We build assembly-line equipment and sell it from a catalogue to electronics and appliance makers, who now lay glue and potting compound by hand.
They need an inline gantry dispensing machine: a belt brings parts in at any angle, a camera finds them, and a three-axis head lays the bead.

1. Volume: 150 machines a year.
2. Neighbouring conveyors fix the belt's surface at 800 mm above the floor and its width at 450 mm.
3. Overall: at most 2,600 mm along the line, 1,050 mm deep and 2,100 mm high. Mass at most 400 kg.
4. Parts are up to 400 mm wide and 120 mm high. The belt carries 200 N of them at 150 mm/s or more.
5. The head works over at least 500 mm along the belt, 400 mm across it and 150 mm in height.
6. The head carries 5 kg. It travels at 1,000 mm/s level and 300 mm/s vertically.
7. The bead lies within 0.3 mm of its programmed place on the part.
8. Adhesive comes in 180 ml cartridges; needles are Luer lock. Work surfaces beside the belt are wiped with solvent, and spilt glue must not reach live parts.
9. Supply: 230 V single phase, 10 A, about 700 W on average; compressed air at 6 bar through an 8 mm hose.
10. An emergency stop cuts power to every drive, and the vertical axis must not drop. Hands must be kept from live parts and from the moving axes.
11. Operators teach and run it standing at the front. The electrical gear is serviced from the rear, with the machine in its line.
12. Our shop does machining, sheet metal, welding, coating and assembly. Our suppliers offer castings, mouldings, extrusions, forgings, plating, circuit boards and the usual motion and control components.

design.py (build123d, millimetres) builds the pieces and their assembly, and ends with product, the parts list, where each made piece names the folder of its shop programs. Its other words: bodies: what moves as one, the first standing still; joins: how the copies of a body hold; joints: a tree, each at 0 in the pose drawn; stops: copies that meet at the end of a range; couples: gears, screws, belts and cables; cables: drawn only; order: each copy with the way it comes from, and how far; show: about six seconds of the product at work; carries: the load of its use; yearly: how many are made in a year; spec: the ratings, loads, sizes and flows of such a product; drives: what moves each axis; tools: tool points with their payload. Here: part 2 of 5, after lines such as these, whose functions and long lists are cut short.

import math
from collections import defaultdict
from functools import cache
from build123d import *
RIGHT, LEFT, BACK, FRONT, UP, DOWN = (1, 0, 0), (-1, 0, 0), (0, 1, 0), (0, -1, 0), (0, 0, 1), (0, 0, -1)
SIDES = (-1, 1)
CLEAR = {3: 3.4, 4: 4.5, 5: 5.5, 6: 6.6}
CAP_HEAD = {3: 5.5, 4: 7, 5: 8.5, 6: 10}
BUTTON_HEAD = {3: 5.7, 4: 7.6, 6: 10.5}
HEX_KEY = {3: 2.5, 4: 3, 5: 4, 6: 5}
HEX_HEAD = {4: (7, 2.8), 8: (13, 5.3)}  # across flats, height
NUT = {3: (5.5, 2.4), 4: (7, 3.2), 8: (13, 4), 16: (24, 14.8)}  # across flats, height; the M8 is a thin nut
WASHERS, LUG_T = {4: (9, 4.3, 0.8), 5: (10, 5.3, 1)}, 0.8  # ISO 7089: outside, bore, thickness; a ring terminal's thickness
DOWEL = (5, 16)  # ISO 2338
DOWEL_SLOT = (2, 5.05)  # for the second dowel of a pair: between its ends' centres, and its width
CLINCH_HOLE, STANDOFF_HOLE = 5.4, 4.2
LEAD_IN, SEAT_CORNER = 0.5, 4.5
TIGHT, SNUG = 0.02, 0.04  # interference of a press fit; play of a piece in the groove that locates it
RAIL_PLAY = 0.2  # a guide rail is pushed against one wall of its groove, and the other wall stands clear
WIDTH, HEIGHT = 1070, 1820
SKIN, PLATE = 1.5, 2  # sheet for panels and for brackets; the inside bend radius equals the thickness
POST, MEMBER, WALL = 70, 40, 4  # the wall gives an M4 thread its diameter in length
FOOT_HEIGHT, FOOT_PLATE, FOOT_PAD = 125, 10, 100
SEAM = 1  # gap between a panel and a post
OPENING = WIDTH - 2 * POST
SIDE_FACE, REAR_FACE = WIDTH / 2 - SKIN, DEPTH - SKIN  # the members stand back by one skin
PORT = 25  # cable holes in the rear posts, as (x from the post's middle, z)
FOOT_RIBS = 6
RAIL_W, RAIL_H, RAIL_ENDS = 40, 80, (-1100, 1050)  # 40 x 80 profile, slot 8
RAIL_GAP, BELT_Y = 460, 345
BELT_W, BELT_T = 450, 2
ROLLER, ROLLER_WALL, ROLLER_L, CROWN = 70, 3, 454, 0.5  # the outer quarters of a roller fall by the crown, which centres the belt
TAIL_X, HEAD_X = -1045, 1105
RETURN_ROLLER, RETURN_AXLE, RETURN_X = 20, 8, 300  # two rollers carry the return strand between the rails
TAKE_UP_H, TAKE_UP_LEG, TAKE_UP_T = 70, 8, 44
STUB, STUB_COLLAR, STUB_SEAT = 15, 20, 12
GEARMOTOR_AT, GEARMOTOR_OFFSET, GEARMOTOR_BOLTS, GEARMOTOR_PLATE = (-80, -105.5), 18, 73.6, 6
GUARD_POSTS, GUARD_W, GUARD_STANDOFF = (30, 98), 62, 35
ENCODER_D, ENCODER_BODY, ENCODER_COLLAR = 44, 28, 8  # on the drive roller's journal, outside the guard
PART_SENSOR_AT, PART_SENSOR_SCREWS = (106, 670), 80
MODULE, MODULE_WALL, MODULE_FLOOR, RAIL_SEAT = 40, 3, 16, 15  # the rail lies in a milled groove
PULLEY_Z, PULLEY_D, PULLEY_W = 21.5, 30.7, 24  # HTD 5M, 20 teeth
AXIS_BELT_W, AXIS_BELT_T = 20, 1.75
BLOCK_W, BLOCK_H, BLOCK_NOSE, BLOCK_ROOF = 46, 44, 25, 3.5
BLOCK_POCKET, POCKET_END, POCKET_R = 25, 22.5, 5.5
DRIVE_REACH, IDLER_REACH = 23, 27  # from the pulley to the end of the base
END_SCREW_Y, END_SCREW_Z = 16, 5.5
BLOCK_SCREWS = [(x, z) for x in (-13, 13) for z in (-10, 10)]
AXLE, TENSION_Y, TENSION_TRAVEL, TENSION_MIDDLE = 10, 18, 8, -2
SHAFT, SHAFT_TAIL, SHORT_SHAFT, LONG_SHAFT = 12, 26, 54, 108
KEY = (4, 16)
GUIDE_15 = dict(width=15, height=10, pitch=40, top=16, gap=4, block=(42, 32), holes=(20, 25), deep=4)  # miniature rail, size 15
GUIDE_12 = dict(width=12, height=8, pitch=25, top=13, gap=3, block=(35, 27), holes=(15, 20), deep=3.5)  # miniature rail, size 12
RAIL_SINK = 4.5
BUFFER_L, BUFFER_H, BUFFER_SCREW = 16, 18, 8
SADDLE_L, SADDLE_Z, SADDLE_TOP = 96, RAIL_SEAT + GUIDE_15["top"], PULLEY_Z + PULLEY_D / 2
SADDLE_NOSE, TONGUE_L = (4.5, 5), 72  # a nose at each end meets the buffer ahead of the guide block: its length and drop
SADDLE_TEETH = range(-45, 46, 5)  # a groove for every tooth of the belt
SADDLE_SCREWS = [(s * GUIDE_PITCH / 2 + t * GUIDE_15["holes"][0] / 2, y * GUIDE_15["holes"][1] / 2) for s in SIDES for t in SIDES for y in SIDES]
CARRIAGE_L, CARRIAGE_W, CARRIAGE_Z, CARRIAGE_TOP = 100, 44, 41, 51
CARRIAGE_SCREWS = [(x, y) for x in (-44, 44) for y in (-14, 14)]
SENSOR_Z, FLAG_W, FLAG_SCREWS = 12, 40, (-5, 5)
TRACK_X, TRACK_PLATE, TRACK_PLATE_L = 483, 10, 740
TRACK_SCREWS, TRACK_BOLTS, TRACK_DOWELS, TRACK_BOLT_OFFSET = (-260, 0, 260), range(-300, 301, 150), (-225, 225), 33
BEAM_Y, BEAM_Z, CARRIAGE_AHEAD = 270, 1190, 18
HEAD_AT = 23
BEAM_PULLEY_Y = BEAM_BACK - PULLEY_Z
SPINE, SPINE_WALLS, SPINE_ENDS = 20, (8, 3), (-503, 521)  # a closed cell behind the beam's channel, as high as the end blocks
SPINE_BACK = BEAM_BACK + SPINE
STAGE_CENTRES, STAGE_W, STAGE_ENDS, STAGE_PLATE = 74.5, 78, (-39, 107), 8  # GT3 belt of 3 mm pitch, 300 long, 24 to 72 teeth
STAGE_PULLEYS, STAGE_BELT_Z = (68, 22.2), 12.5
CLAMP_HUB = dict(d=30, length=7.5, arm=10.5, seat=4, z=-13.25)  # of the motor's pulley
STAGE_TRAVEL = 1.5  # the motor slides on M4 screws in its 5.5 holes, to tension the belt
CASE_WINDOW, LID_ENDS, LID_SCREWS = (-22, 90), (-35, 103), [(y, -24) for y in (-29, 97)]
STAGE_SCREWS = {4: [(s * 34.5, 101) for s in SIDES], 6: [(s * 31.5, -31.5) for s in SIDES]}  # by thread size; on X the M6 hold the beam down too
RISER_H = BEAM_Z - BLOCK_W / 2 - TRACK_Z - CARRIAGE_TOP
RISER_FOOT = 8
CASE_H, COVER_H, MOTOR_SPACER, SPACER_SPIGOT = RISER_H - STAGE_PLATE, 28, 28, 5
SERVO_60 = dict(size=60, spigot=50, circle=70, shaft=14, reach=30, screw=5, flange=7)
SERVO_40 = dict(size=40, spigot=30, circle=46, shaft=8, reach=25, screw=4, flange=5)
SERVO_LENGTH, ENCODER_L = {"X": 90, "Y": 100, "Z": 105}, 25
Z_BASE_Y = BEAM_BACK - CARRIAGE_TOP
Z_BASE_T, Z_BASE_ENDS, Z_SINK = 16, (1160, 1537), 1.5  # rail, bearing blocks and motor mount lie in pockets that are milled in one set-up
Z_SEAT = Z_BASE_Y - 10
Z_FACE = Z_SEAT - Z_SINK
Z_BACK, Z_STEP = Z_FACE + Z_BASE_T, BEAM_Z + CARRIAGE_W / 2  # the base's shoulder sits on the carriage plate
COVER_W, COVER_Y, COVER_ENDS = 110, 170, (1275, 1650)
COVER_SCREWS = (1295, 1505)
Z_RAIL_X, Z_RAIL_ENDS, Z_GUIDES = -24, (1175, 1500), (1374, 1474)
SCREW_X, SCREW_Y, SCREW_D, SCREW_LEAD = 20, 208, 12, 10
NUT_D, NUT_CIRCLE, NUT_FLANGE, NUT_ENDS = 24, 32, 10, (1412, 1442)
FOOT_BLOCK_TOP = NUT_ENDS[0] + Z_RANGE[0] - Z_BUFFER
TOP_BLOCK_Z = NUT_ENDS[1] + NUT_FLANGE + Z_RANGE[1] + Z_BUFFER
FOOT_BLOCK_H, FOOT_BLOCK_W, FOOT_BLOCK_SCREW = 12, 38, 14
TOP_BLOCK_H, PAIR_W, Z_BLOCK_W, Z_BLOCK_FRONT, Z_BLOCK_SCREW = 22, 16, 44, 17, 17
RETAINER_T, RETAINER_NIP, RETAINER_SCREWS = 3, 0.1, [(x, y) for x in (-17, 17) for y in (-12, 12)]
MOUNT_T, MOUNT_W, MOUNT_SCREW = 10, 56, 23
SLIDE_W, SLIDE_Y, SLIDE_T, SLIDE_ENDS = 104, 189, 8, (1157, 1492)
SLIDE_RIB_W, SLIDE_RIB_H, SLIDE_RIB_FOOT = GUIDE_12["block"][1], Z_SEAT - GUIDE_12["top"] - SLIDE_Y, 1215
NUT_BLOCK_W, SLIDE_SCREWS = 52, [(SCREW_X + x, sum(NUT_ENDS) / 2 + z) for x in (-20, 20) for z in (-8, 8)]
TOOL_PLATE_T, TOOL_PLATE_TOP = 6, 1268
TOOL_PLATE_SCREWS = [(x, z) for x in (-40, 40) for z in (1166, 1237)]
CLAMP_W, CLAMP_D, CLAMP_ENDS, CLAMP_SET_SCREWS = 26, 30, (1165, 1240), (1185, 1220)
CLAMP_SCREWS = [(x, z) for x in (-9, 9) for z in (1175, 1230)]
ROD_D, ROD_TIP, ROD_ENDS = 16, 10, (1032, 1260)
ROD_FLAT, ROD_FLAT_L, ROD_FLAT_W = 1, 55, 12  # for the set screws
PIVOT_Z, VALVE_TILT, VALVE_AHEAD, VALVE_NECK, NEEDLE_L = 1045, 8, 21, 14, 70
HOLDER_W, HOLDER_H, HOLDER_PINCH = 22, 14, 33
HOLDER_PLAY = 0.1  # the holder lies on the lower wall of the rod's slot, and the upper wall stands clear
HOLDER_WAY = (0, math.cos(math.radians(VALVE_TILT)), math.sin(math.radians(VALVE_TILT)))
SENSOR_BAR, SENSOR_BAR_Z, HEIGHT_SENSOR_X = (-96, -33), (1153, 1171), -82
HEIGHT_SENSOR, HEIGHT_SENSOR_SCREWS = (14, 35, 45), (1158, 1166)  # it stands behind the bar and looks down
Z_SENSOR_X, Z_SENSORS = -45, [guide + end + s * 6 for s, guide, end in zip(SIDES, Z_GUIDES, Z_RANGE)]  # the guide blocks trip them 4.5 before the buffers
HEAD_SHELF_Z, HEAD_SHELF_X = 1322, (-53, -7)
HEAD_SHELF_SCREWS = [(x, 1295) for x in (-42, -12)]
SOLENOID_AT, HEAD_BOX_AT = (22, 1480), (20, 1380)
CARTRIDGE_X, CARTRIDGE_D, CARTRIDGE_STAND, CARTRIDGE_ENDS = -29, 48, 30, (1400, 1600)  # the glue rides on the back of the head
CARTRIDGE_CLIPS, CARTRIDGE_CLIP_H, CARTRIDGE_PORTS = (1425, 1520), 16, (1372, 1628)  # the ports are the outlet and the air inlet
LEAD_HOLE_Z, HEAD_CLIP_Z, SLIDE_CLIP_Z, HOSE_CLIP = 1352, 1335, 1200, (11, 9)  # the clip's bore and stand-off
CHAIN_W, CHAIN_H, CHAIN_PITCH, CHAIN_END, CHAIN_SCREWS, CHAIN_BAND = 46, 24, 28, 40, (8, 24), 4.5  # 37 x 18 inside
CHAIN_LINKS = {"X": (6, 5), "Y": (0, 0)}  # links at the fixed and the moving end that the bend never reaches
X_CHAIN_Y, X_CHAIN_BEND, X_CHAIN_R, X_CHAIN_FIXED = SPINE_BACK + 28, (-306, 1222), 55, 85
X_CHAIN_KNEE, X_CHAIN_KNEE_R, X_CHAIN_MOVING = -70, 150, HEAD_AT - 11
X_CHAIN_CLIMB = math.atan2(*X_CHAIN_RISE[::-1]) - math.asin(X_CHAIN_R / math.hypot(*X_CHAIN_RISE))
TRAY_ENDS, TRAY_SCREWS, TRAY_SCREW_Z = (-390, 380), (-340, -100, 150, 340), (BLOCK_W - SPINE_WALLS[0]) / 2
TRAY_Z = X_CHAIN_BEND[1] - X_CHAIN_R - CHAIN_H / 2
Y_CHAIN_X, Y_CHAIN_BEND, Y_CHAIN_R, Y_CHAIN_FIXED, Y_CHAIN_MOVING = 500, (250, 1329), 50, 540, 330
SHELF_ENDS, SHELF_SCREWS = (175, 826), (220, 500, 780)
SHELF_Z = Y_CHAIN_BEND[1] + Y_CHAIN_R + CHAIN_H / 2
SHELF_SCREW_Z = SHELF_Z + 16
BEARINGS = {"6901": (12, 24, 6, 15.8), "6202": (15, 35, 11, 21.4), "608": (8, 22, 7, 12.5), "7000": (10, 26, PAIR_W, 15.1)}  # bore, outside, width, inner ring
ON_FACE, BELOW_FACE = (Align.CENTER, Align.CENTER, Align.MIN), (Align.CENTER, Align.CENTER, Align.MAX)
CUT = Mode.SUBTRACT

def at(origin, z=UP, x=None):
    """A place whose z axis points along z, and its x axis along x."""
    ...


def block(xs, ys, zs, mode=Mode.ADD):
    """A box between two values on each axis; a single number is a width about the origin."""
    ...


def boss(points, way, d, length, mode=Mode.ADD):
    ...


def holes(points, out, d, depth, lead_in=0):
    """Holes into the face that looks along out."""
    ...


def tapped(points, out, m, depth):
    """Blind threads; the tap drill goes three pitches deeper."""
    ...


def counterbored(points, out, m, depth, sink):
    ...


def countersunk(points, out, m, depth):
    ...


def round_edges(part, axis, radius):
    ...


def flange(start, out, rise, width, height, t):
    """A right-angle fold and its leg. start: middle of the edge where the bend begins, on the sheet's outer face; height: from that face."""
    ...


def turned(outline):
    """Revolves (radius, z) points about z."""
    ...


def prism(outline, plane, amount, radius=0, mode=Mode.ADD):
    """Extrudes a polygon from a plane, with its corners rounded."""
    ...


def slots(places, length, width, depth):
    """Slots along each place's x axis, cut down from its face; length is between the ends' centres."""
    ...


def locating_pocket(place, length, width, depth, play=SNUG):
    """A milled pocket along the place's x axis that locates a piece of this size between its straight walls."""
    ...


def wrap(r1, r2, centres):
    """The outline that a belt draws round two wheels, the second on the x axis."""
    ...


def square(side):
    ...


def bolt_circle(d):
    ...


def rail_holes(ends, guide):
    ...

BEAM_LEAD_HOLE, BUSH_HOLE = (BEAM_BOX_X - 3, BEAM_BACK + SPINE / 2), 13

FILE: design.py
def end_block(reach):
    """A housing round a pulley at x = 0, open at its back and toward the base, which lies at -x."""
    with BuildPart() as body:
        block((-reach, BLOCK_NOSE), BLOCK_W, (0, BLOCK_H))
        round_edges(body, Axis.Z, 1.5)
        prism([(-reach - 12, -BLOCK_POCKET / 2), (POCKET_END, -BLOCK_POCKET / 2), (POCKET_END, BLOCK_POCKET / 2), (-reach - 12, BLOCK_POCKET / 2)], Plane.XY, BLOCK_H - BLOCK_ROOF, POCKET_R, CUT)
        holes([(BLOCK_NOSE, s * END_SCREW_Y, END_SCREW_Z) for s in SIDES], RIGHT, CLEAR[4], reach + BLOCK_NOSE)
        for s in SIDES:
            holes([(x, s * BLOCK_W / 2, PULLEY_Z + z) for x, z in BLOCK_SCREWS], (0, s, 0), 4, (BLOCK_W - BLOCK_POCKET) / 2)
    return body.part


def make_drive_block():
    _, outside, width, _ = BEARINGS["6901"]
    with BuildPart() as body:
        add(end_block(DRIVE_REACH))
        holes([(0, BLOCK_W / 2, PULLEY_Z)], BACK, 20, BLOCK_W)
        for s in SIDES:
            holes([(0, s * BLOCK_W / 2, PULLEY_Z)], (0, s, 0), outside - TIGHT, width, LEAD_IN)
    return body.part


def make_idler_block():
    with BuildPart() as body:  # two screws draw the axle along the slots to tension the belt
        add(end_block(IDLER_REACH))
        slots([at((TENSION_MIDDLE, BLOCK_W / 2, PULLEY_Z), BACK)], TENSION_TRAVEL, AXLE + 0.1, BLOCK_W)
        holes([(BLOCK_NOSE, s * TENSION_Y, PULLEY_Z) for s in SIDES], RIGHT, CLEAR[4], BLOCK_NOSE)
    return body.part


def make_idler_axle():
    r, half = AXLE / 2 - 0.02, BLOCK_W / 2
    with BuildPart() as axle:
        turned([(0, -half), (r - LEAD_IN, -half), (r, LEAD_IN - half), (r, half - LEAD_IN), (r - LEAD_IN, half), (0, half)])
        holes([(r, 0, s * TENSION_Y) for s in SIDES], RIGHT, 4, AXLE)
    return axle.part


def drive_shaft(reach, spacer):
    """Along z, with the axis pulley at z = 0 and a DIN 471 groove outside each bearing; a spacer takes the bearing at +z out to the belt stage."""
    r, near, far = SHAFT / 2, BLOCK_W / 2, BLOCK_W / 2 + spacer
    with BuildPart() as shaft:
        turned([(0, -SHAFT_TAIL), (r - LEAD_IN, -SHAFT_TAIL), (r, LEAD_IN - SHAFT_TAIL), (r, -near - 1.1), (5.75, -near - 1.1), (5.75, -near), (r, -near),
                (r, far), (5.75, far), (5.75, far + 1.1), (r, far + 1.1), (r, reach - LEAD_IN), (r - LEAD_IN, reach), (0, reach)])
        slots([at((r, 0, z), RIGHT, UP) for z in (0, STAGE_KEY + spacer)], KEY[1] - KEY[0], KEY[0], 2.5)  # DIN 6885 keys 4 x 4 x 16
    return shaft.part


STAGE_KEY = BLOCK_W / 2 + STAGE_PLATE + STAGE_BELT_Z


def make_short_shaft():
    return drive_shaft(SHORT_SHAFT, 0)


def make_long_shaft():
    return drive_shaft(LONG_SHAFT, MOTOR_SPACER)


CROSS_ENDS = (SHORT_SHAFT - TRACK_X + 4, TRACK_X - LONG_SHAFT - 4)


def make_cross_shaft():
    with BuildPart() as shaft:  # bright bar; both couplings slide back onto it, so it lifts out for a belt change
        Cylinder(SHAFT / 2, CROSS_ENDS[1] - CROSS_ENDS[0], align=ON_FACE)
    return shaft.part


def make_saddle():
    t = SADDLE_TOP - SADDLE_Z
    with BuildPart() as saddle:  # lies on both guide blocks; the belt's teeth sit in its grooves
        block(SADDLE_L, GUIDE_15["block"][1], (-SADDLE_NOSE[1], t))
        block(SADDLE_L - 2 * SADDLE_NOSE[0], MODULE, (-SADDLE_NOSE[1], 0), CUT)
        for x in SADDLE_TEETH:
            block((x - 1.6, x + 1.6), MODULE, (t - 2.2, t), CUT)
        holes([(x, y, t) for x, y in SADDLE_SCREWS], UP, CLEAR[3], t)
    return saddle.part


def make_carriage_plate():
    with BuildPart() as plate:  # its tongue presses the belt into the saddle
        block(CARRIAGE_L, CARRIAGE_W, (CARRIAGE_Z, CARRIAGE_TOP))
        round_edges(plate, Axis.Z, 2)
        block(TONGUE_L, GUIDE_15["block"][1], (SADDLE_TOP, CARRIAGE_Z))
        block(TONGUE_L, AXIS_BELT_W + 0.2, (SADDLE_TOP, SADDLE_TOP + AXIS_BELT_T), CUT)
        counterbored([(x, y, CARRIAGE_TOP) for x, y in SADDLE_SCREWS], UP, 3, CARRIAGE_TOP - SADDLE_TOP, 3.5)
        holes([(x, y, CARRIAGE_TOP) for x, y in CARRIAGE_SCREWS], UP, 5, CARRIAGE_TOP - CARRIAGE_Z)
        tapped([(x, -CARRIAGE_W / 2, (CARRIAGE_Z + CARRIAGE_TOP) / 2) for x in FLAG_SCREWS], FRONT, 3, 6)
    return plate.part


def make_sensor_flag():
    foot = SENSOR_Z + 8
    with BuildPart() as flag:  # its foot passes 2 above the sensors
        block(FLAG_W, (-SKIN, 0), (foot + 2 * SKIN, CARRIAGE_TOP - 0.5))
        add(flange((0, 0, foot + 2 * SKIN), DOWN, FRONT, FLAG_W, 9, SKIN))
        holes([(x, 0, (CARRIAGE_Z + CARRIAGE_TOP) / 2) for x in FLAG_SCREWS], BACK, CLEAR[3], SKIN)
    return flag.part


def make_track_plate():
    with BuildPart() as plate:  # the track stands on y = 0, the bolts lie at -y
        block(TRACK_PLATE_L, (MODULE / 2 - POST, MODULE / 2), (-TRACK_PLATE, 0))
        countersunk([(x, s * END_SCREW_Y, -TRACK_PLATE) for x in TRACK_SCREWS for s in SIDES], DOWN, 4, TRACK_PLATE)
        holes([(x, -TRACK_BOLT_OFFSET, 0) for x in TRACK_BOLTS], UP, CLEAR[6], TRACK_PLATE)  # wide, to set the left track parallel to the right one
        holes([(TRACK_DOWELS[0], -TRACK_BOLT_OFFSET, 0)], UP, DOWEL[0] + TIGHT, TRACK_PLATE)  # the right one is dowelled: the hole places it, and the slot aims it
        slots([at((TRACK_DOWELS[1], -TRACK_BOLT_OFFSET, 0))], *DOWEL_SLOT, TRACK_PLATE)
    return plate.part


def make_motor_plate():
    t = STAGE_PLATE
    with BuildPart() as plate:  # the drive shaft is z, the motor stands on top at +y, the belt runs below
        block(STAGE_W, STAGE_ENDS, (0, t))
        round_edges(plate, Axis.Z, 4)
        holes([(0, 0, t)], UP, 21, t)
        holes([(0, STAGE_CENTRES, t)], UP, SERVO_60["spigot"] + STAGE_TRAVEL, t, LEAD_IN)
        holes([(x, STAGE_CENTRES + y, t) for x, y in bolt_circle(SERVO_60["circle"])], UP, 4, t)
        counterbored([(x, y, 0) for x, y in BLOCK_SCREWS], DOWN, 4, t, 4)
        for m, screws in STAGE_SCREWS.items():
            holes([(x, y, t) for x, y in screws], UP, CLEAR[m], t)
    return plate.part


def stage_housing(height, floor):
    """A shell round the reduction belt, open at z = 0."""
    with BuildPart() as case:
        block(STAGE_W, STAGE_ENDS, (-height, 0))
        round_edges(case, Axis.Z, 4)
        extrude(Rot(0, 0, 90) * wrap(36.5, 28, STAGE_CENTRES), amount=height - floor, dir=DOWN, mode=CUT)
        for m, screws in STAGE_SCREWS.items():
            tapped([(x, y, 0) for x, y in screws], UP, m, 3 * m)
    return case.part


GEAR_CASE_SCREWS = [(y, BEAM_PULLEY_Y - BEAM_Y + CARRIAGE_AHEAD + x) for x, y in CARRIAGE_SCREWS]


def make_gear_case():
    with BuildPart() as case:  # it carries the beam's right end
        add(stage_housing(CASE_H, RISER_FOOT))
        holes([(x, y, RISER_FOOT - CASE_H) for x, y in GEAR_CASE_SCREWS], UP, CLEAR[5], RISER_FOOT)
        block((0, STAGE_W), CASE_WINDOW, (RISER_FOOT - CASE_H, 0), CUT)  # the belt is changed through here
        tapped([(STAGE_W / 2, y, z) for y, z in LID_SCREWS], RIGHT, 3, 6)
    return case.part


def make_case_lid():
    with BuildPart() as lid:
        block((0, SKIN), LID_ENDS, (SEAM - CASE_H, 0))
        round_edges(lid, Axis.X, 3)
        holes([(SKIN, y, z) for y, z in LID_SCREWS], RIGHT, CLEAR[3], SKIN)
    return lid.part


def make_gear_cover():
    with BuildPart() as cover:
        add(stage_housing(COVER_H, 4))
        holes([(0, 0, -COVER_H)], DOWN, SHAFT + 2, 4)
    return cover.part


def make_motor_spacer():
    _, outside, width, _ = BEARINGS["6901"]
    top = MOTOR_SPACER + SPACER_SPIGOT
    with BuildPart() as spacer:  # it holds a bearing next to the large pulley; its spigot centres it in the drive block
        block(BLOCK_W - 6, BLOCK_W - 10, (0, MOTOR_SPACER))
        round_edges(spacer, Axis.Z, 4)
        boss([(0, 0, MOTOR_SPACER)], UP, outside - TIGHT - SNUG, SPACER_SPIGOT)
        holes([(0, 0, top)], UP, 20, top)
        holes([(0, 0, 0)], DOWN, outside - TIGHT, width, LEAD_IN)
        holes([(x, y, MOTOR_SPACER) for x, y in BLOCK_SCREWS], UP, CLEAR[4], MOTOR_SPACER)
    return spacer.part


RISER_Y = BEAM_PULLEY_Y - BEAM_Y + CARRIAGE_AHEAD
RISER_COLUMN = (RISER_Y - 18, SPINE_BACK - BEAM_Y + CARRIAGE_AHEAD)


def make_riser():
    with BuildPart() as riser:  # it carries the beam's left end: the idler block, and the spine behind it
        block(MODULE, (-CARRIAGE_L / 2, 0), (0, RISER_FOOT))
        block(MODULE, RISER_COLUMN, (0, RISER_H))
        holes([(y, x, RISER_H) for x, y in CARRIAGE_SCREWS], UP, CLEAR[5], RISER_H)
        counterbored([(x, RISER_Y + y, 0) for x, y in BLOCK_SCREWS], DOWN, 4, RISER_H, RISER_H - 17)
    return riser.part


# ======================================================================== Head

Z_BASE_W = COVER_W - 2 * SKIN
Z_BLOCK_LEVELS = (FOOT_BLOCK_TOP - FOOT_BLOCK_H / 2, TOP_BLOCK_Z + 6)
Z_BLOCK_SCREWS = [(SCREW_X + s * x, z) for x, z in zip((FOOT_BLOCK_SCREW, Z_BLOCK_SCREW), Z_BLOCK_LEVELS) for s in SIDES] + [(SCREW_X + s * MOUNT_SCREW, Z_BASE_ENDS[1] - MOUNT_T / 2) for s in SIDES]
SOLENOID_SCREWS = [(SOLENOID_AT[0] + s * 11, SOLENOID_AT[1]) for s in SIDES]
HEAD_BOX_SCREWS = [(HEAD_BOX_AT[0] + s * 14, HEAD_BOX_AT[1]) for s in SIDES]
Z_GUIDE_SCREWS = [(Z_RAIL_X + s * GUIDE_12["holes"][1] / 2, z + t * GUIDE_12["holes"][0] / 2) for z in Z_GUIDES for s in SIDES for t in SIDES]
Z_BLOCK_Y = (-Z_BLOCK_FRONT, Z_SEAT - SCREW_Y)
Z_POCKETS = [(Z_RAIL_X + RAIL_PLAY / 2, Z_RAIL_ENDS, GUIDE_12["width"], RAIL_PLAY), (SCREW_X, (FOOT_BLOCK_TOP - FOOT_BLOCK_H, FOOT_BLOCK_TOP), FOOT_BLOCK_W, SNUG),
             (SCREW_X, (TOP_BLOCK_Z, TOP_BLOCK_Z + TOP_BLOCK_H), Z_BLOCK_W, SNUG), (SCREW_X, (Z_BASE_ENDS[1] - MOUNT_T, Z_BASE_ENDS[1]), MOUNT_W, SNUG)]  # x, ends, width, play


def make_z_base():
    t = Z_BASE_T
    with BuildPart() as plate:  # its front face lies on y = 0
        block(Z_BASE_W, (0, t), Z_BASE_ENDS)
        block(Z_BASE_W, (Z_BASE_Y - Z_FACE, t), (Z_BASE_ENDS[0], Z_STEP), CUT)
        for x, ends, width, play in Z_POCKETS:
            locating_pocket(at((x, 0, sum(ends) / 2), FRONT, UP), ends[1] - ends[0], width, Z_SINK, play)
        counterbored([(x, 0, BEAM_Z + z) for x, z in CARRIAGE_SCREWS], FRONT, 5, t, 5.5)
        tapped([(Z_RAIL_X, Z_SINK, z) for z in rail_holes(Z_RAIL_ENDS, GUIDE_12)] + [(Z_SENSOR_X, 0, z) for z in Z_SENSORS], FRONT, 3, 6)
        holes([(Z_SENSOR_X, 0, LEAD_HOLE_Z)], FRONT, 12, t, LEAD_IN)
        counterbored([(x, t, z) for x, z in Z_BLOCK_SCREWS], BACK, 4, t, 6)
        tapped([(x, t, z) for x, z in HEAD_SHELF_SCREWS] + [(CARTRIDGE_X, t, z) for z in CARTRIDGE_CLIPS], BACK, 4, 9)
        tapped([(x, t, z) for x, z in SOLENOID_SCREWS + HEAD_BOX_SCREWS], BACK, 3, 7)
        for s in SIDES:
            tapped([(s * Z_BASE_W / 2, t / 2, z) for z in COVER_SCREWS], (s, 0, 0), 3, 6)
    return plate.part


def make_foot_block():
    with BuildPart() as body:  # the ball screw's floating bearing slides in it; its top lies on z = 0
        block(FOOT_BLOCK_W, Z_BLOCK_Y, (-FOOT_BLOCK_H, 0))
        holes([(0, 0, 0)], UP, 17, FOOT_BLOCK_H)
        holes([(0, 0, -FOOT_BLOCK_H)], DOWN, BEARINGS["608"][1], BEARINGS["608"][2] + 1, LEAD_IN)
        tapped([(s * FOOT_BLOCK_SCREW, Z_BLOCK_Y[1], -FOOT_BLOCK_H / 2) for s in SIDES], BACK, 4, 9)
    return body.part


def make_top_block():
    top = TOP_BLOCK_H - RETAINER_NIP
    with BuildPart() as body:  # the ball screw's fixed bearings stand proud of it, so that the retainer clamps them
        block(Z_BLOCK_W, Z_BLOCK_Y, (0, top))
        holes([(0, 0, top)], UP, 17, top)
        holes([(0, 0, top)], UP, BEARINGS["7000"][1], PAIR_W - RETAINER_NIP, LEAD_IN)
        tapped([(x, y, top) for x, y in RETAINER_SCREWS], UP, 3, 7)
        tapped([(s * Z_BLOCK_SCREW, Z_BLOCK_Y[1], Z_BLOCK_LEVELS[1] - TOP_BLOCK_Z) for s in SIDES], BACK, 4, 9)
    return body.part


def make_retainer():
    with BuildPart() as plate:  # clamps the bearings' outer rings
        block(Z_BLOCK_W, 2 * Z_BLOCK_FRONT, (0, RETAINER_T))
        round_edges(plate, Axis.Z, 3)
        holes([(0, 0, RETAINER_T)], UP, 21, RETAINER_T)
        holes([(x, y, RETAINER_T) for x, y in RETAINER_SCREWS], UP, CLEAR[3], RETAINER_T)
    return plate.part


def make_motor_mount():
    with BuildPart() as plate:  # its top lies on z = 0
        block(MOUNT_W, (-Z_BLOCK_Y[1], Z_BLOCK_Y[1]), (-MOUNT_T, 0))
        holes([(0, 0, 0)], UP, SERVO_40["spigot"], MOUNT_T, LEAD_IN)
        holes([(x, y, 0) for x, y in bolt_circle(SERVO_40["circle"])], UP, 4, MOUNT_T)
        tapped([(s * MOUNT_SCREW, Z_BLOCK_Y[1], -MOUNT_T / 2) for s in SIDES], BACK, 4, 9)
    return plate.part


def make_nut_block():
    screw_y = SCREW_Y - SLIDE_Y
    with BuildPart() as body:  # joins the ball nut to the slide; its front lies on y = 0
        block((SCREW_X - NUT_BLOCK_W / 2, SCREW_X + NUT_BLOCK_W / 2), (0, Z_FACE - SLIDE_Y - 2), NUT_ENDS)
        holes([(SCREW_X, screw_y, NUT_ENDS[1])], UP, NUT_D, NUT_ENDS[1] - NUT_ENDS[0], LEAD_IN)
        tapped([(SCREW_X + x, screw_y + y, NUT_ENDS[1]) for x, y in bolt_circle(NUT_CIRCLE)], UP, 4, 11)
        tapped([(x, 0, z) for x, z in SLIDE_SCREWS], FRONT, 4, 10)
    return body.part


SLIDE_RIB_X = (Z_RAIL_X - SLIDE_RIB_W / 2, Z_RAIL_X + SLIDE_RIB_W / 2)


def make_slide():
    with BuildPart() as plate:  # its back lies on y = 0
        block(SLIDE_W, (-SLIDE_T, 0), SLIDE_ENDS)
        block(SLIDE_RIB_X, (0, SLIDE_RIB_H), (SLIDE_RIB_FOOT, SLIDE_ENDS[1]))  # the rib lies on both guide blocks
        counterbored([(x, -SLIDE_T, z) for x, z in Z_GUIDE_SCREWS], FRONT, 3, SLIDE_T + SLIDE_RIB_H, SLIDE_T)
        counterbored([(x, -SLIDE_T, z) for x, z in SLIDE_SCREWS], FRONT, 4, SLIDE_T, 4)
        holes([(x, 0, z) for x, z in TOOL_PLATE_SCREWS], BACK, 4, SLIDE_T)
    return plate.part


def make_tool_plate():
    t = TOOL_PLATE_T
    with BuildPart() as plate:  # its front lies on y = 0
        block(SLIDE_W, (0, t), (SLIDE_ENDS[0], TOOL_PLATE_TOP))
        holes([(x, 0, z) for x, z in TOOL_PLATE_SCREWS], FRONT, CLEAR[4], t)
        countersunk([(x, t, z) for x, z in CLAMP_SCREWS], BACK, 4, t)
    return plate.part


def make_tool_clamp():
    with BuildPart() as clamp:  # the rod's axis is z
        block(CLAMP_W, CLAMP_D, CLAMP_ENDS)
        chamfer(clamp.edges().filter_by(Axis.Z).group_by(Axis.Y)[0], 3)
        holes([(0, 0, CLAMP_ENDS[1])], UP, ROD_D, CLAMP_ENDS[1] - CLAMP_ENDS[0], LEAD_IN)
        holes([(0, -CLAMP_D / 2, z) for z in CLAMP_SET_SCREWS], FRONT, 5, CLAMP_D / 2)
        tapped([(x, CLAMP_D / 2, z) for x, z in CLAMP_SCREWS], BACK, 4, 7)
    return clamp.part


def make_tool_rod():
    r, (low, high) = ROD_D / 2, ROD_ENDS
    with BuildPart() as rod:  # drawn bar, h9; the valve holder lies in a slanted slot across its foot
        turned([(0, low), (r - LEAD_IN, low), (r, low + LEAD_IN), (r, CLAMP_ENDS[1] - 1), (ROD_TIP / 2, CLAMP_ENDS[1] + 2), (ROD_TIP / 2, high - 2), (ROD_TIP / 2 - 2, high), (0, high)])
        locating_pocket(at((-r, 0, PIVOT_Z + HOLDER_PLAY / 2), LEFT, HOLDER_WAY), 2 * ROD_D, HOLDER_H, r, HOLDER_PLAY)
        holes([(0, 0, PIVOT_Z)], LEFT, 5, r)
        slots([at((0, -r, sum(CLAMP_SET_SCREWS) / 2), FRONT, UP)], ROD_FLAT_L, ROD_FLAT_W, ROD_FLAT)
    return rod.part


def make_valve_holder():
    nose = -HOLDER_PINCH - 5
    with BuildPart() as holder:  # the rod's slot keeps its tilt, and its slit closes on the valve's neck
        block(HOLDER_W, (nose, 8), HOLDER_H)
        round_edges(holder, Axis.Z, 1.5)
        holes([(0, -VALVE_AHEAD, HOLDER_H / 2)], UP, VALVE_NECK, HOLDER_H, LEAD_IN)
        block(2, (nose, -VALVE_AHEAD), HOLDER_H, CUT)
        counterbored([(-HOLDER_W / 2, 0, 0)], LEFT, 5, HOLDER_W, 7.5)
        counterbored([(-HOLDER_W / 2, -HOLDER_PINCH, 0)], LEFT, 3, HOLDER_W / 2, 4)
        holes([(HOLDER_W / 2, -HOLDER_PINCH, 0)], RIGHT, 3, HOLDER_W / 2)
    return holder.part


SENSOR_BAR_T = 16


def make_sensor_bar():
    with BuildPart() as bar:  # one of the tool plate's screws holds it; its back lies on y = 0
        block(SENSOR_BAR, (-SENSOR_BAR_T, 0), SENSOR_BAR_Z)
        holes([(TOOL_PLATE_SCREWS[0][0], -SENSOR_BAR_T, TOOL_PLATE_SCREWS[0][1])], FRONT, CLEAR[4], SENSOR_BAR_T)
        counterbored([(HEIGHT_SENSOR_X, -SENSOR_BAR_T, z) for z in HEIGHT_SENSOR_SCREWS], FRONT, 3, SENSOR_BAR_T, 5)
    return bar.part


def make_z_cover():
    bend, (low, high), deep = 2 * SKIN, COVER_ENDS, Z_BACK - COVER_Y
    with BuildPart() as cover:  # its front lies on y = 0
        block(COVER_W - 2 * bend, (0, SKIN), (low, high - bend))
        add(flange((0, 0, high - bend), UP, BACK, COVER_W - 2 * bend - 2, deep, SKIN))
        for s in SIDES:
            add(flange((s * (COVER_W / 2 - bend), 0, (low + high - bend - 1) / 2), (s, 0, 0), BACK, high - low - bend - 1, deep, SKIN))
            holes([(s * COVER_W / 2, deep - Z_BASE_T / 2, z) for z in COVER_SCREWS], (s, 0, 0), CLEAR[3], SKIN)
    return cover.part


# ======================================================================== Chain supports

HEAD_BRACKET_NUTS = [(X_CHAIN_MOVING - HEAD_AT - s, X_CHAIN_Y - Z_BACK, HEAD_SHELF_Z - PLATE) for s in CHAIN_SCREWS]
TRAY_NUTS = [(X_CHAIN_FIXED - s, X_CHAIN_Y - SPINE_BACK, TRAY_Z - PLATE) for s in CHAIN_SCREWS]
BEAM_BRACKET_TOP = Y_CHAIN_BEND[1] - Y_CHAIN_R - CHAIN_H / 2 - BEAM_Z - BLOCK_W / 2
BEAM_BRACKET_NUTS = [(Y_CHAIN_X - TRACK_X, Y_CHAIN_MOVING - BEAM_PULLEY_Y - s, BEAM_BRACKET_TOP - PLATE) for s in CHAIN_SCREWS]
SHELF_NUTS = [(Y_CHAIN_X - SIDE_FACE, Y_CHAIN_FIXED - s, PLATE) for s in CHAIN_SCREWS]
SHELF_WALL_NUTS = [(-PLATE, y, SHELF_SCREW_Z - SHELF_Z) for y in SHELF_SCREWS]


def make_head_bracket():
    middle, width, reach = sum(HEAD_SHELF_X) / 2, HEAD_SHELF_X[1] - HEAD_SHELF_X[0], X_CHAIN_Y + CHAIN_W / 2 - Z_BACK
    with BuildPart() as sheet:  # takes the X chain's moving end; it lies on the Z base at y = 0
        block(HEAD_SHELF_X, (0, PLATE), (HEAD_SHELF_SCREWS[0][1] - 10, HEAD_SHELF_Z - 2 * PLATE))
        add(flange((middle, 0, HEAD_SHELF_Z - 2 * PLATE), UP, BACK, width, reach, PLATE))
        holes([(x, PLATE, z) for x, z in HEAD_SHELF_SCREWS], BACK, CLEAR[4], PLATE)
        holes(HEAD_BRACKET_NUTS, DOWN, CLINCH_HOLE, PLATE)
    return sheet.part


def make_chain_tray():
    bend, middle, length = 2 * PLATE, sum(TRAY_ENDS) / 2, TRAY_ENDS[1] - TRAY_ENDS[0]
    deep, low = 2 * (X_CHAIN_Y - SPINE_BACK), TRAY_Z - PLATE
    with BuildPart() as tray:  # it lies on the beam's back at y = 0
        block(TRAY_ENDS, (bend, deep - bend), (low, TRAY_Z))
        add(flange((middle, bend, low), FRONT, UP, length, BEAM_Z + TRAY_SCREW_Z + 6 - low, PLATE))
        add(flange((middle, deep - bend, low), BACK, UP, length, 16, PLATE))
        holes([(x, PLATE, BEAM_Z + TRAY_SCREW_Z) for x in TRAY_SCREWS], BACK, CLEAR[4], PLATE)
        holes(TRAY_NUTS, DOWN, CLINCH_HOLE, PLATE)
    return tray.part


def make_beam_bracket():
    bend, top = 2 * PLATE, BEAM_BRACKET_TOP
    xs, web = (-21, Y_CHAIN_X + CHAIN_W / 2 - TRACK_X), PULLEY_Z + 4
    middle, width = sum(xs) / 2, xs[1] - xs[0]
    with BuildPart() as sheet:  # stands on the X drive block and takes the Y chain's moving end
        block(xs, (-20, web - PLATE), (0, PLATE))
        add(flange((middle, web - PLATE, 0), BACK, UP, width, top - bend, PLATE))
        add(flange((middle, web, top - bend), UP, BACK, width, Y_CHAIN_MOVING - BEAM_PULLEY_Y - web, PLATE))
        holes([(0, 0, PLATE)], UP, 21, PLATE)
        holes([(x, y, PLATE) for x, y in BLOCK_SCREWS], UP, CLEAR[4], PLATE)
        holes(BEAM_BRACKET_NUTS, DOWN, CLINCH_HOLE, PLATE)
    return sheet.part


def make_chain_shelf():
    bend, middle, length = 2 * PLATE, sum(SHELF_ENDS) / 2, SHELF_ENDS[1] - SHELF_ENDS[0]
    wide = SIDE_FACE - OPENING / 2
    with BuildPart() as shelf:  # the Y chain hangs under it; the wall lies at x = 0, its underside on z = 0
        block((bend - wide, -bend), SHELF_ENDS, (0, PLATE))
        add(flange((-bend, middle, 0), RIGHT, UP, length, 26, PLATE))
        add(flange((bend - wide, middle, PLATE), LEFT, DOWN, length, 24, PLATE))
        holes(SHELF_WALL_NUTS, LEFT, CLINCH_HOLE, PLATE)
        holes(SHELF_NUTS, UP, CLINCH_HOLE, PLATE)
    return shelf.part


# ======================================================================== Standard parts

def hexagon(flats, z, height, mode=Mode.ADD):
    with BuildSketch(Plane.XY.offset(z)) as shape:
        RegularPolygon(flats / 2, 6, major_radius=False)
    extrude(shape.sketch, amount=height, mode=mode)

def make_screw(kind, m, length):
    """The head bears on z = 0 and the shank points down."""
    r, tip = m / 2, 0.12 * m
    shank = [(0, -length), (r - tip, -length), (r, tip - length)]
    with BuildPart() as screw:
        if kind == "Cap screw":
            top = m
            turned([*shank, (r, 0), (CAP_HEAD[m] / 2, 0), (CAP_HEAD[m] / 2, 0.9 * m), (0.45 * CAP_HEAD[m], m), (0, m)])
        elif kind == "Button screw":
            top, head = 0.55 * m, BUTTON_HEAD[m] / 2
            turned([*shank, (r, 0), (head, 0), (head, 0.15 * top), (0.8 * head, 0.65 * top), (0.45 * head, top), (0, top)])
        elif kind == "Countersunk screw":
            top = 0
            turned([*shank, (r, -0.62 * m), (1.12 * m, 0), (0, 0)])
        elif kind == "Set screw":
            top = 0
            turned([*shank, (r, 0), (0, 0)])
        else:  # hexagon bolt
            turned([*shank, (r, 0), (0, 0)])
            hexagon(HEX_HEAD[m][0], 0, HEX_HEAD[m][1])
            return screw.part
        hexagon({"Cap screw": HEX_KEY[m], "Set screw": m / 2}.get(kind, HEX_KEY[m] - (m > 3) * 0.5 - 0.5), top, -0.4 * m, CUT)
    return screw.part


def make_nut(m, flats=None, height=None):
    flats, height = (flats, height) if flats else NUT[m]
    with BuildPart() as nut:
        hexagon(flats, 0, height)
        holes([(0, 0, height)], UP, m, height)
    return nut.part


def make_ring(outside, bore, height):
    with BuildPart() as ring:
        Cylinder(outside / 2, height, align=ON_FACE)
        Cylinder(bore / 2, height, align=ON_FACE, mode=CUT)
    return ring.part


def make_inner_ring(size):
    bore, _, width, ring = BEARINGS[size]
    return make_ring(ring, bore, width)


def make_outer_ring(size):
    _, outside, width, ring = BEARINGS[size]
    with BuildPart() as race:
        add(make_ring(outside, ring + 0.1, width))
        chamfer(race.edges().filter_by(GeomType.CIRCLE).group_by(SortBy.RADIUS)[-1], 0.3)
    return race.part


def make_circlip(groove, t):
    with BuildPart() as clip:  # DIN 471
        boss([(0, 0.4, 0)], UP, groove + 3.2, t)
        block(7, (-groove / 2 - 3, 0), (0, t))
        holes([(0, 0, t)], UP, groove, t)
        block(1.2, (-groove, 0), (0, t), CUT)
        holes([(s * 2, -groove / 2 - 1.4, t) for s in SIDES], UP, 1.2, t)
    return clip.part


def make_key(width, length):
    with BuildPart() as key:  # DIN 6885 A
        with BuildSketch():
            SlotOverall(length, width)
        extrude(amount=width)
    return key.part


def make_dowel():
    r, length = DOWEL[0] / 2, DOWEL[1]
    with BuildPart() as pin:
        turned([(0, 0), (r - LEAD_IN, 0), (r, LEAD_IN), (r, length - LEAD_IN), (r - LEAD_IN, length), (0, length)])
    return pin.part


def make_clinch_nut():
    with BuildPart() as nut:
        turned([(2, -0.9), (CLINCH_HOLE / 2, -0.9), (CLINCH_HOLE / 2, 0), (3.95, 0), (3.95, 2), (2, 2)])
    return nut.part


def make_stud():
    with BuildPart() as stud:
        turned([(0, 0), (2, 0), (2, 9.5), (1.55, 10), (0, 10)])
    return stud.part


LUG_REACH = 12


def make_earth_lug():
    with BuildPart() as lug:  # the wire leaves along +x
        boss([(0, 0, 0)], UP, 8.5, LUG_T)
        block((0, 8), 3.4, (0, LUG_T))
        holes([(0, 0, LUG_T)], UP, 4.3, LUG_T)
        boss([(LUG_REACH, 0, 2.1)], LEFT, 4, 5)
    return lug.part


def make_hammer_nut():
    with BuildPart() as nut:  # its shoulders bear on z = 0, the slot runs along x
        prism([(-9.5, 0), (-9.5, -2.5), (-7, -5), (7, -5), (9.5, -2.5), (9.5, 0), (3.9, 0), (3.9, 2.2), (-3.9, 2.2), (-3.9, 0)], Plane.YZ.offset(-3.9), 7.8)
        holes([(0, 0, 2.2)], UP, 6, 7.2)
    return nut.part


def make_guard_post():
    with BuildPart() as spacer:  # hexagon standoff, male and female
        hexagon(7, 0, GUARD_STANDOFF)
        boss([(0, 0, 0)], DOWN, 4, 6)
        holes([(0, 0, GUARD_STANDOFF)], UP, 4, 10)
    return spacer.part


def make_grommet():
    with BuildPart() as ring:
        turned([(9.5, 2), (15, 2), (15, 0), (PORT / 2, 0), (PORT / 2, -WALL), (14, -WALL), (PORT / 2, -WALL - 2), (9.5, -WALL - 2)])
    return ring.part


def make_bush():
    r, wall = BUSH_HOLE / 2, SPINE_WALLS[0]
    with BuildPart() as bush:  # four barbed fingers catch behind the wall
        turned([(r - 1, 0.5), (r + 1.5, 0.5), (r + 1.5, 0), (r, 0), (r, -wall), (r + 0.4, -wall), (r - 0.2, -wall - 2), (r - 1, -wall - 2)])
        with Locations((0, 0, -1)):
            for turn in (0, 90):
                Box(2 * BUSH_HOLE, 1.5, 2 * wall, rotation=(0, 0, turn), align=BELOW_FACE, mode=CUT)
    return bush.part


def make_clip(bore, stand):
    with BuildPart() as clip:  # its pad sticks to z = 0, the cables run along x
        block(14, 14, (0, 1.5))
        block(6, 4, (0, stand))
        boss([(-3, 0, stand)], RIGHT, bore + 3, 6)
        boss([(-3, 0, stand)], RIGHT, bore, 6, CUT)
    return clip.part


def make_foot():
    with BuildPart() as foot:
        turned([(0, 4), (FOOT_PAD / 2, 4), (FOOT_PAD / 2, 11), (FOOT_PAD / 2 - 8, 17), (22, 24), (14, 34), (8, 34), (8, FOOT_HEIGHT + 29), (7, FOOT_HEIGHT + 30), (0, FOOT_HEIGHT + 30)])
        hexagon(22, 34, 9)
        for k in range(FOOT_RIBS):
            rib = Plane.XZ.rotated((0, 0, 360 / FOOT_RIBS * k)).offset(-2.5)
            prism([(10, 10), (FOOT_PAD / 2 - 3, 10), (FOOT_PAD / 2 - 3, 16), (13, 34), (10, 34)], rib, 5)
    return foot.part


def make_foot_pad():
    with BuildPart() as pad:
        Cylinder(FOOT_PAD / 2 - 2, 4, align=ON_FACE)
    return pad.part


# ======================================================================== Bought guides and drive parts

def guide_bar(guide, length, play):
    """A rail's section, grown by the play, along x."""
    w, h = guide["width"] / 2 + play, guide["height"]
    half = [(w, -play), (w, 0.45 * h), (w - 1.1, 0.58 * h), (w - 1.1, 0.68 * h), (w, 0.8 * h), (w, h + play)]
    with BuildPart() as bar:
        prism([*half, *[(-y, z) for y, z in half[::-1]]], Plane.YZ.offset(-length / 2), length)
    return bar.part


def make_guide_rail(guide, ends):
    with BuildPart() as rail:
        add(guide_bar(guide, ends[1] - ends[0], 0))
        places = [(x - sum(ends) / 2, 0, guide["height"]) for x in rail_holes(ends, guide)]
        holes(places, UP, 3.5, guide["height"])
        holes(places, UP, 6, RAIL_SINK)
    return rail.part


def guide_threads(guide):
    return [(a * guide["holes"][0] / 2, b * guide["holes"][1] / 2, guide["top"]) for a in SIDES for b in SIDES]


def make_guide_block(guide):
    length, width = guide["block"]
    with BuildPart() as carriage:
        block(length - 14, width, (guide["gap"], guide["top"]))
        block(length, width - 1, (guide["gap"], guide["top"] - 0.6))  # end caps with wipers
        add(guide_bar(guide, length, 0.04), mode=CUT)
        holes(guide_threads(guide), UP, 3, guide["deep"])
    return carriage.part


def make_buffer():
    with BuildPart() as buffer:
        block(BUFFER_L, 30, (0, BUFFER_H))
        counterbored([(0, s * BUFFER_SCREW, BUFFER_H) for s in SIDES], UP, 4, BUFFER_H, 4.5)
    return buffer.part


def make_pulley(teeth, d, face, bore, rim=0, key=0, screw=True):
    """A toothed pulley about z with its teeth centred on z = 0; the keyway lies at +x, the set screw at +y."""
    groove = 0.3 * math.pi * d / teeth
    with BuildPart() as pulley:
        with BuildSketch():
            Circle(d / 2)
            with PolarLocations(d / 2 - 0.35 * groove, teeth):
                Circle(groove, mode=CUT)
        extrude(amount=face / 2, both=True)
        if rim:
            for s in SIDES:
                boss([(0, 0, s * face / 2)], (0, 0, s), d + 4, rim)
        Cylinder(bore / 2, 3 * face, mode=CUT)
        if key:
            block((0, bore / 2 + 0.45 * key), key, 3 * face, CUT)
        if screw:
            boss([(0, 0, 0)], BACK, 4, d, CUT)
    return pulley.part


CLAMP_HUB_SCREW = (CLAMP_HUB["arm"], CLAMP_HUB["seat"], CLAMP_HUB["z"])


def make_small_pulley():
    hub, bore = CLAMP_HUB, SERVO_60["shaft"]
    ends = [hub["z"] + s * hub["length"] / 2 for s in SIDES]
    with BuildPart() as pulley:  # its hub is slit along +x, and a screw across the slit clamps it on the motor's shaft
        add(make_pulley(24, STAGE_PULLEYS[1], 17, bore, rim=1, screw=False))
        with Locations((0, 0, ends[0])):
            add(make_ring(hub["d"], bore, hub["length"]))
        block((0, hub["d"]), 1.5, tuple(ends), CUT)
        block((0, hub["d"]), hub["d"], (ends[1] - 0.5, ends[1]), CUT)
        boss([CLAMP_HUB_SCREW], BACK, CAP_HEAD[3] + 0.3, hub["d"], CUT)
        holes([CLAMP_HUB_SCREW], BACK, CLEAR[3], hub["seat"])
        holes([CLAMP_HUB_SCREW], BACK, 3, hub["d"])
    return pulley.part


def make_idler_sleeve():
    return make_ring(14.9, AXLE, BLOCK_POCKET - 0.1)


def make_belt(d1, d2, centres, width, t):
    """Round two wheels, the first at the origin and the second on +x."""
    with BuildPart() as belt:
        extrude(wrap(d1 / 2 + t, d2 / 2 + t, centres), amount=width / 2, both=True)
        extrude(wrap(d1 / 2, d2 / 2, centres), amount=width / 2, both=True, mode=CUT)
    return belt.part


def make_conveyor_belt():
    with BuildPart() as belt:  # x runs along the conveyor and y up, from the rollers' level; the return strand rides over two rollers
        for t, mode in ((BELT_T, Mode.ADD), (0, CUT)):
            large, small = ROLLER / 2 + t, RETURN_ROLLER / 2 + BELT_T - t
            with BuildSketch() as shape:
                with BuildLine():
                    Line((TAIL_X, large), (HEAD_X, large))
                    Line((-RETURN_X, small), (RETURN_X, small))
                    for s, x in zip(SIDES, (TAIL_X, HEAD_X)):
                        slope = math.asin((large + small) / (abs(x) - RETURN_X))
                        leave, meet = (x - s * large * math.sin(slope), -large * math.cos(slope)), (s * (RETURN_X + small * math.sin(slope)), small * math.cos(slope))
                        ThreePointArc((x, large), (x + s * large, 0), leave)
                        Line(leave, meet)
                        RadiusArc(meet, (s * RETURN_X, small), -s * small)
                make_face()
            extrude(shape.sketch, amount=BELT_W / 2, both=True, mode=mode)
    return belt.part


def make_roller_shell(d, wall, bore, crown=0):
    """A tube about z with a hub in each end."""
    r, half, hub = d / 2, ROLLER_L / 2, ROLLER_L / 2 - 14
    with BuildPart() as shell:
        turned([(bore / 2, -half), (r - crown, -half), (r, -half / 2), (r, half / 2), (r - crown, half), (bore / 2, half), (bore / 2, hub), (r - wall, hub), (r - wall, -hub), (bore / 2, -hub)])
    return shell.part


def make_roller_axle(d):
    r, end, collar = d / 2 - 0.02, RAIL_GAP / 2 + STUB_SEAT - 1, (ROLLER_L / 2 + 0.1, RAIL_GAP / 2 - 0.25)
    half = [(r, collar[0]), (r + 2.5, collar[0]), (r + 2.5, collar[1]), (r, collar[1]), (r, end - LEAD_IN), (r - LEAD_IN, end), (0, end)]
    with BuildPart() as axle:  # a slip fit in both rails, with play between them
        turned([*[(x, -z) for x, z in half[::-1]], *half])
    return axle.part


TAKE_UP_FACE = RAIL_GAP / 2 + RAIL_W + TAKE_UP_LEG
ROLLER_SHOULDER, ROLLER_PULLEY = TAKE_UP_FACE - BEARINGS["6202"][2], 23  # the pulley's middle is given from the take-up block's face
GUARD_FACE = GEARMOTOR_PLATE + GUARD_STANDOFF + SKIN
ENCODER_END = 1 + ENCODER_BODY + ENCODER_COLLAR


def make_drive_roller():
    r, front, rear = STUB / 2, TAKE_UP_FACE + 1, TAKE_UP_FACE + GUARD_FACE + ENCODER_END
    with BuildPart() as roller:  # on a through shaft; +z is the rear
        add(make_roller_shell(ROLLER, ROLLER_WALL, STUB_COLLAR, CROWN))
        turned([(0, -front), (r - LEAD_IN, -front), (r, LEAD_IN - front), (r, -ROLLER_SHOULDER), (STUB_COLLAR / 2, -ROLLER_SHOULDER), (STUB_COLLAR / 2, ROLLER_SHOULDER), (r, ROLLER_SHOULDER), (r, rear - LEAD_IN), (r - LEAD_IN, rear), (0, rear)])
        slots([at((r, 0, TAKE_UP_FACE + ROLLER_PULLEY), RIGHT, UP)], 15, 5 - TIGHT, 3)  # DIN 6885 key 5 x 5 x 20, in a P9 keyway
    return roller.part


CROSS_COUPLING = dict(d=32, length=36, bores=(SHAFT, SHAFT), m=4, arm=12, seat=5, screws=9, discs=())
Z_COUPLING = dict(d=20, length=25, bores=(8, 8), m=3, arm=7, seat=3, screws=8.5, discs=(-3, 3))


def coupling_screws(c):
    return [(c["arm"], c["seat"], s * c["screws"]) for s in SIDES]


def make_coupling(c):
    with BuildPart() as coupling:  # slit along +x; a screw across the slit clamps each shaft
        Cylinder(c["d"] / 2, c["length"])
        for s, bore in zip(SIDES, c["bores"]):
            boss([(0, 0, 0)], (0, 0, s), bore, c["length"] / 2, CUT)
        block((0, c["d"]), 1.5, c["length"], CUT)
        for z in c["discs"]:  # a pack of spring discs flexes in each gap
            with Locations((0, 0, z - 0.75)):
                add(make_ring(2 * c["d"], 0.7 * c["d"], 1.5), mode=CUT)
        boss(coupling_screws(c), BACK, CAP_HEAD[c["m"]] + 0.5, c["d"], CUT)
        holes(coupling_screws(c), BACK, CLEAR[c["m"]], c["seat"])
        holes(coupling_screws(c), BACK, c["m"], c["d"])
    return coupling.part


def make_servo(frame, length):
    """The flange lies on z = 0, the shaft points down, the power plug stands at +x."""
    size, corners = frame["size"], [(x, y, frame["flange"]) for x, y in bolt_circle(frame["circle"])]
    with BuildPart() as motor:
        block(size, size, (0, length - ENCODER_L))
        chamfer(motor.edges().filter_by(Axis.Z), 0.03 * size)
        for x, y, z in corners:
            block((x - math.copysign(frame["screw"] + 0.5, x), 2 * x), (y - math.copysign(frame["screw"] + 0.5, y), 2 * y), (z, length), CUT)
        holes(corners, UP, CLEAR[frame["screw"]], frame["flange"])
        boss([(0, 0, 0)], DOWN, frame["spigot"] - 0.02, 3)
        block((size / 2, size / 2 + 12), 18, (length - ENCODER_L - 20, length - ENCODER_L - 4))
        holes([(0, 0, -3)], DOWN, frame["shaft"] + 0.1, 13)
        boss([(0, 0, 10)], UP, 0.5 * size + 0.6, length - ENCODER_L - 14, CUT)
    return motor.part


def make_servo_encoder(frame, length):
    size = frame["size"]
    with BuildPart() as cap:
        block(size, size, (length - ENCODER_L, length))
        chamfer(cap.edges().filter_by(Axis.Z), 0.3 * size + 2)
        fillet(cap.edges().group_by(Axis.Z)[-1], 3)
        block((size / 2, size / 2 + 12), 14, (length - 19, length - 7))
    return cap.part


def make_servo_rotor(frame, length):
    r = frame["shaft"] / 2
    with BuildPart() as rotor:
        turned([(0, -frame["reach"]), (r - LEAD_IN, -frame["reach"]), (r, LEAD_IN - frame["reach"]), (r, 10.05), (frame["size"] / 4, 10.05), (frame["size"] / 4, length - ENCODER_L - 4.05), (0, length - ENCODER_L - 4.05)])
        block(2 * r, (-r, 1 - r), (-frame["reach"], -4), CUT)
    return rotor.part


SCREW_ENDS = (FOOT_BLOCK_TOP - FOOT_BLOCK_H + BEARINGS["608"][2], TOP_BLOCK_Z + TOP_BLOCK_H - PAIR_W)  # the shoulders


def make_ball_screw():
    (low, high), r = SCREW_ENDS, SCREW_D / 2
    seat = low - BEARINGS["608"][2]
    with BuildPart() as screw:
        turned([(0, seat - 3), (3.5, seat - 3), (4, seat - 2.5), (4, seat - 0.9), (3.8, seat - 0.9), (3.8, seat), (4, seat), (4, low), (r, low), (r, high), (5, high), (5, high + 26), (4, high + 26), (4, high + 39.5), (3.5, high + 40), (0, high + 40)])
    return screw.part


def make_ball_nut():
    with BuildPart() as nut:  # the flange seats on z = 0
        Cylinder(20, NUT_FLANGE, align=ON_FACE)
        Box(40, 30, NUT_FLANGE, align=ON_FACE, mode=Mode.INTERSECT)
        boss([(0, 0, 0)], DOWN, NUT_D - 0.02, NUT_ENDS[1] - NUT_ENDS[0])
        holes([(x, y, NUT_FLANGE) for x, y in bolt_circle(NUT_CIRCLE)], UP, CLEAR[4], NUT_FLANGE)
        holes([(0, 0, NUT_FLANGE)], UP, SCREW_D + 0.1, 50)
    return nut.part


def make_lock_nut():
    with BuildPart() as nut:
        add(make_ring(14.5, 10, 4))
        hexagon(14, 4, 5)
        holes([(0, 0, 9)], UP, 10, 9)
    return nut.part


def make_gearmotor():
    with BuildPart() as motor:  # the output shaft is z, the gearhead's face z = 0
        block(90, (-45 - GEARMOTOR_OFFSET, 45 - GEARMOTOR_OFFSET), (-75, 0))
        round_edges(motor, Axis.Z, 5)
        boss([(0, -GEARMOTOR_OFFSET, -75)], DOWN, 88, 125)
        block((44, 70), (-GEARMOTOR_OFFSET - 22, 22 - GEARMOTOR_OFFSET), (-150, -95))
        block((30, 44), (-GEARMOTOR_OFFSET - 22, 22 - GEARMOTOR_OFFSET), (-150, -95))
        holes([(x, y - GEARMOTOR_OFFSET, 0) for x, y in square(GEARMOTOR_BOLTS)], UP, 6, 14)
        holes([(0, 0, 0)], UP, STUB + 0.1, 8)
        boss([(0, 0, -8)], DOWN, 30, 12, CUT)
    return motor.part


def make_gearmotor_shaft():
    r = STUB / 2
    with BuildPart() as shaft:
        turned([(0, -19.95), (14.9, -19.95), (14.9, -8.05), (r, -8.05), (r, 35.5), (r - LEAD_IN, 36), (0, 36)])
        block((0, r + 2), 5, (13, 33))  # its key
    return shaft.part


def chain_line(kind):
    """The centre line of a drag chain in its own x and y, from the fixed end to the moving end."""
    with BuildLine() as line:
        if kind == "X":  # the upper run climbs to the head
            (x, z), r, knee = X_CHAIN_BEND, X_CHAIN_R, (X_CHAIN_KNEE, HEAD_SHELF_Z + CHAIN_H / 2)
            leave = (x - r * math.sin(X_CHAIN_CLIMB), z + r * math.cos(X_CHAIN_CLIMB))
            Line((X_CHAIN_FIXED, z - r), (x, z - r))
            ThreePointArc((x, z - r), (x - r, z), leave)
            FilletPolyline(leave, knee, (X_CHAIN_MOVING, knee[1]), radius=X_CHAIN_KNEE_R)
        else:
            (y, z), r = Y_CHAIN_BEND, Y_CHAIN_R
            Line((Y_CHAIN_FIXED, z + r), (y, z + r))
            ThreePointArc((y, z + r), (y - r, z), (y, z - r))
            Line((y, z - r), (Y_CHAIN_MOVING, z - r))
    return line.wire()


CHAIN_FLOORS = {"X": (-1, -1), "Y": (1, -1)}  # the side on which each end bracket is screwed


def chain_pins(kind, end):
    """Where the pins lie along the line, from 0 to 1, between the fixed (0) or moving (1) bracket and the rolling length."""
    length = chain_line(kind).length
    return [abs(end - (CHAIN_END + k * CHAIN_PITCH) / length) for k in range(CHAIN_LINKS[kind][end] + 1)]


def make_chain_end(kind, end):
    line, half, side = chain_line(kind), CHAIN_H / 2, CHAIN_FLOORS[kind][end]
    (x, y, _), pins = line @ end, [line @ share for share in chain_pins(kind, end)]
    middles = [Location((a + b) / 2, math.degrees(math.atan2(b.Y - a.Y, b.X - a.X))) for a, b in zip(pins, pins[1:])]
    with BuildPart() as chain:
        if middles:
            with BuildSketch():  # the side bands
                with Locations(*middles):
                    Rectangle(CHAIN_PITCH + 3, CHAIN_H - 4)
            extrude(amount=CHAIN_W / 2, both=True)
            block(3 * WIDTH, 3 * HEIGHT, CHAIN_W - 2 * CHAIN_BAND, CUT)
            with BuildSketch():  # two cross bars a link
                with Locations(*middles):
                    with Locations((0, half - 1.25), (0, 1.25 - half)):
                        Rectangle(11, 2.5)
            extrude(amount=CHAIN_W / 2, both=True)
        block((x - CHAIN_END, x), (y + side * half, y + side * (half - 3)), CHAIN_W)  # the bracket
        for s in SIDES:
            block((x - CHAIN_END, x), (y - half, y + half), (s * (CHAIN_W / 2 - CHAIN_BAND), s * CHAIN_W / 2))
        countersunk([(x - s, y + side * (half - 3), 0) for s in CHAIN_SCREWS], (0, -side, 0), 4, 3)
    return chain.part


# ======================================================================== Bought sensors, controls and fittings

def make_proximity_sensor():
    with BuildPart() as sensor:
        block(28, 12, (0, 7))
        chamfer(sensor.edges().group_by(Axis.Z)[-1], 0.8)
        counterbored([(0, 0, 7)], UP, 3, 7, 2)
    return sensor.part


def make_junction_box():
    with BuildPart() as box:
        block(36, 16, (0, 4))
        block(20, 16, (0, 12))
        holes([(s * 14, 0, 4) for s in SIDES], UP, CLEAR[3], 4)
    return box.part


def make_height_sensor():
    w, d, h = HEIGHT_SENSOR
    with BuildPart() as sensor:  # it is screwed on by its face at y = 0, and its window is at z = 0
        block(w, (0, d), (0, h))
        block(w - 4, (4, d - 4), (0, 0.5), CUT)
        boss([(0, 8, h)], UP, 8, 12)
        holes([(0, 0, z - SENSOR_BAR_Z[0]) for z in HEIGHT_SENSOR_SCREWS], FRONT, 3, 6)
    return sensor.part


def make_part_sensor():
    with BuildPart() as sensor:
        block(PART_SENSOR_SCREWS + 16, 26, (0, 4))
        block((-26, 22), 26, (0, 15))
        boss([(x, -13, 9) for x in (-14, 8)], FRONT, 9, 2)
        holes([(s * PART_SENSOR_SCREWS / 2, 0, 4) for s in SIDES], UP, CLEAR[4], 4)
    return sensor.part


def make_solenoid():
    with BuildPart() as valve:
        block(32, 18, (0, 15))
        block(15, (9, 34), (0, 15))
        boss([(x, -9, 8) for x in (-6, 6)], FRONT, 9, 10)
        holes([(s * 11, 0, 15) for s in SIDES], UP, CLEAR[3], 15)
    return valve.part


VALVE_PORTS = [(5, -22), (5, -38)]  # air and fluid, as (x, z) on the valve's back


def make_valve():
    with BuildPart() as valve:  # the middle of its neck is z = 0
        turned([(0, 9), (VALVE_NECK / 2 - 1, 9), (VALVE_NECK / 2, 8), (VALVE_NECK / 2, -12), (12, -12), (15, -16), (15, -44), (10, -52), (5.5, -54), (5.5, -58), (3.9, -58), (3.9, -54), (0, -54)])
        boss([(x, 10, z) for x, z in VALVE_PORTS], BACK, 9, 13)
        boss([(-5, -10, -27)], FRONT, 13, 8)  # stroke adjuster
    return valve.part


def make_needle():
    with BuildPart() as needle:  # Luer lock
        turned([(0, -54), (3.9, -54), (3.9, -58), (2, -62), (0.5, -63), (0.5, -NEEDLE_L), (0, -NEEDLE_L)])
    return needle.part
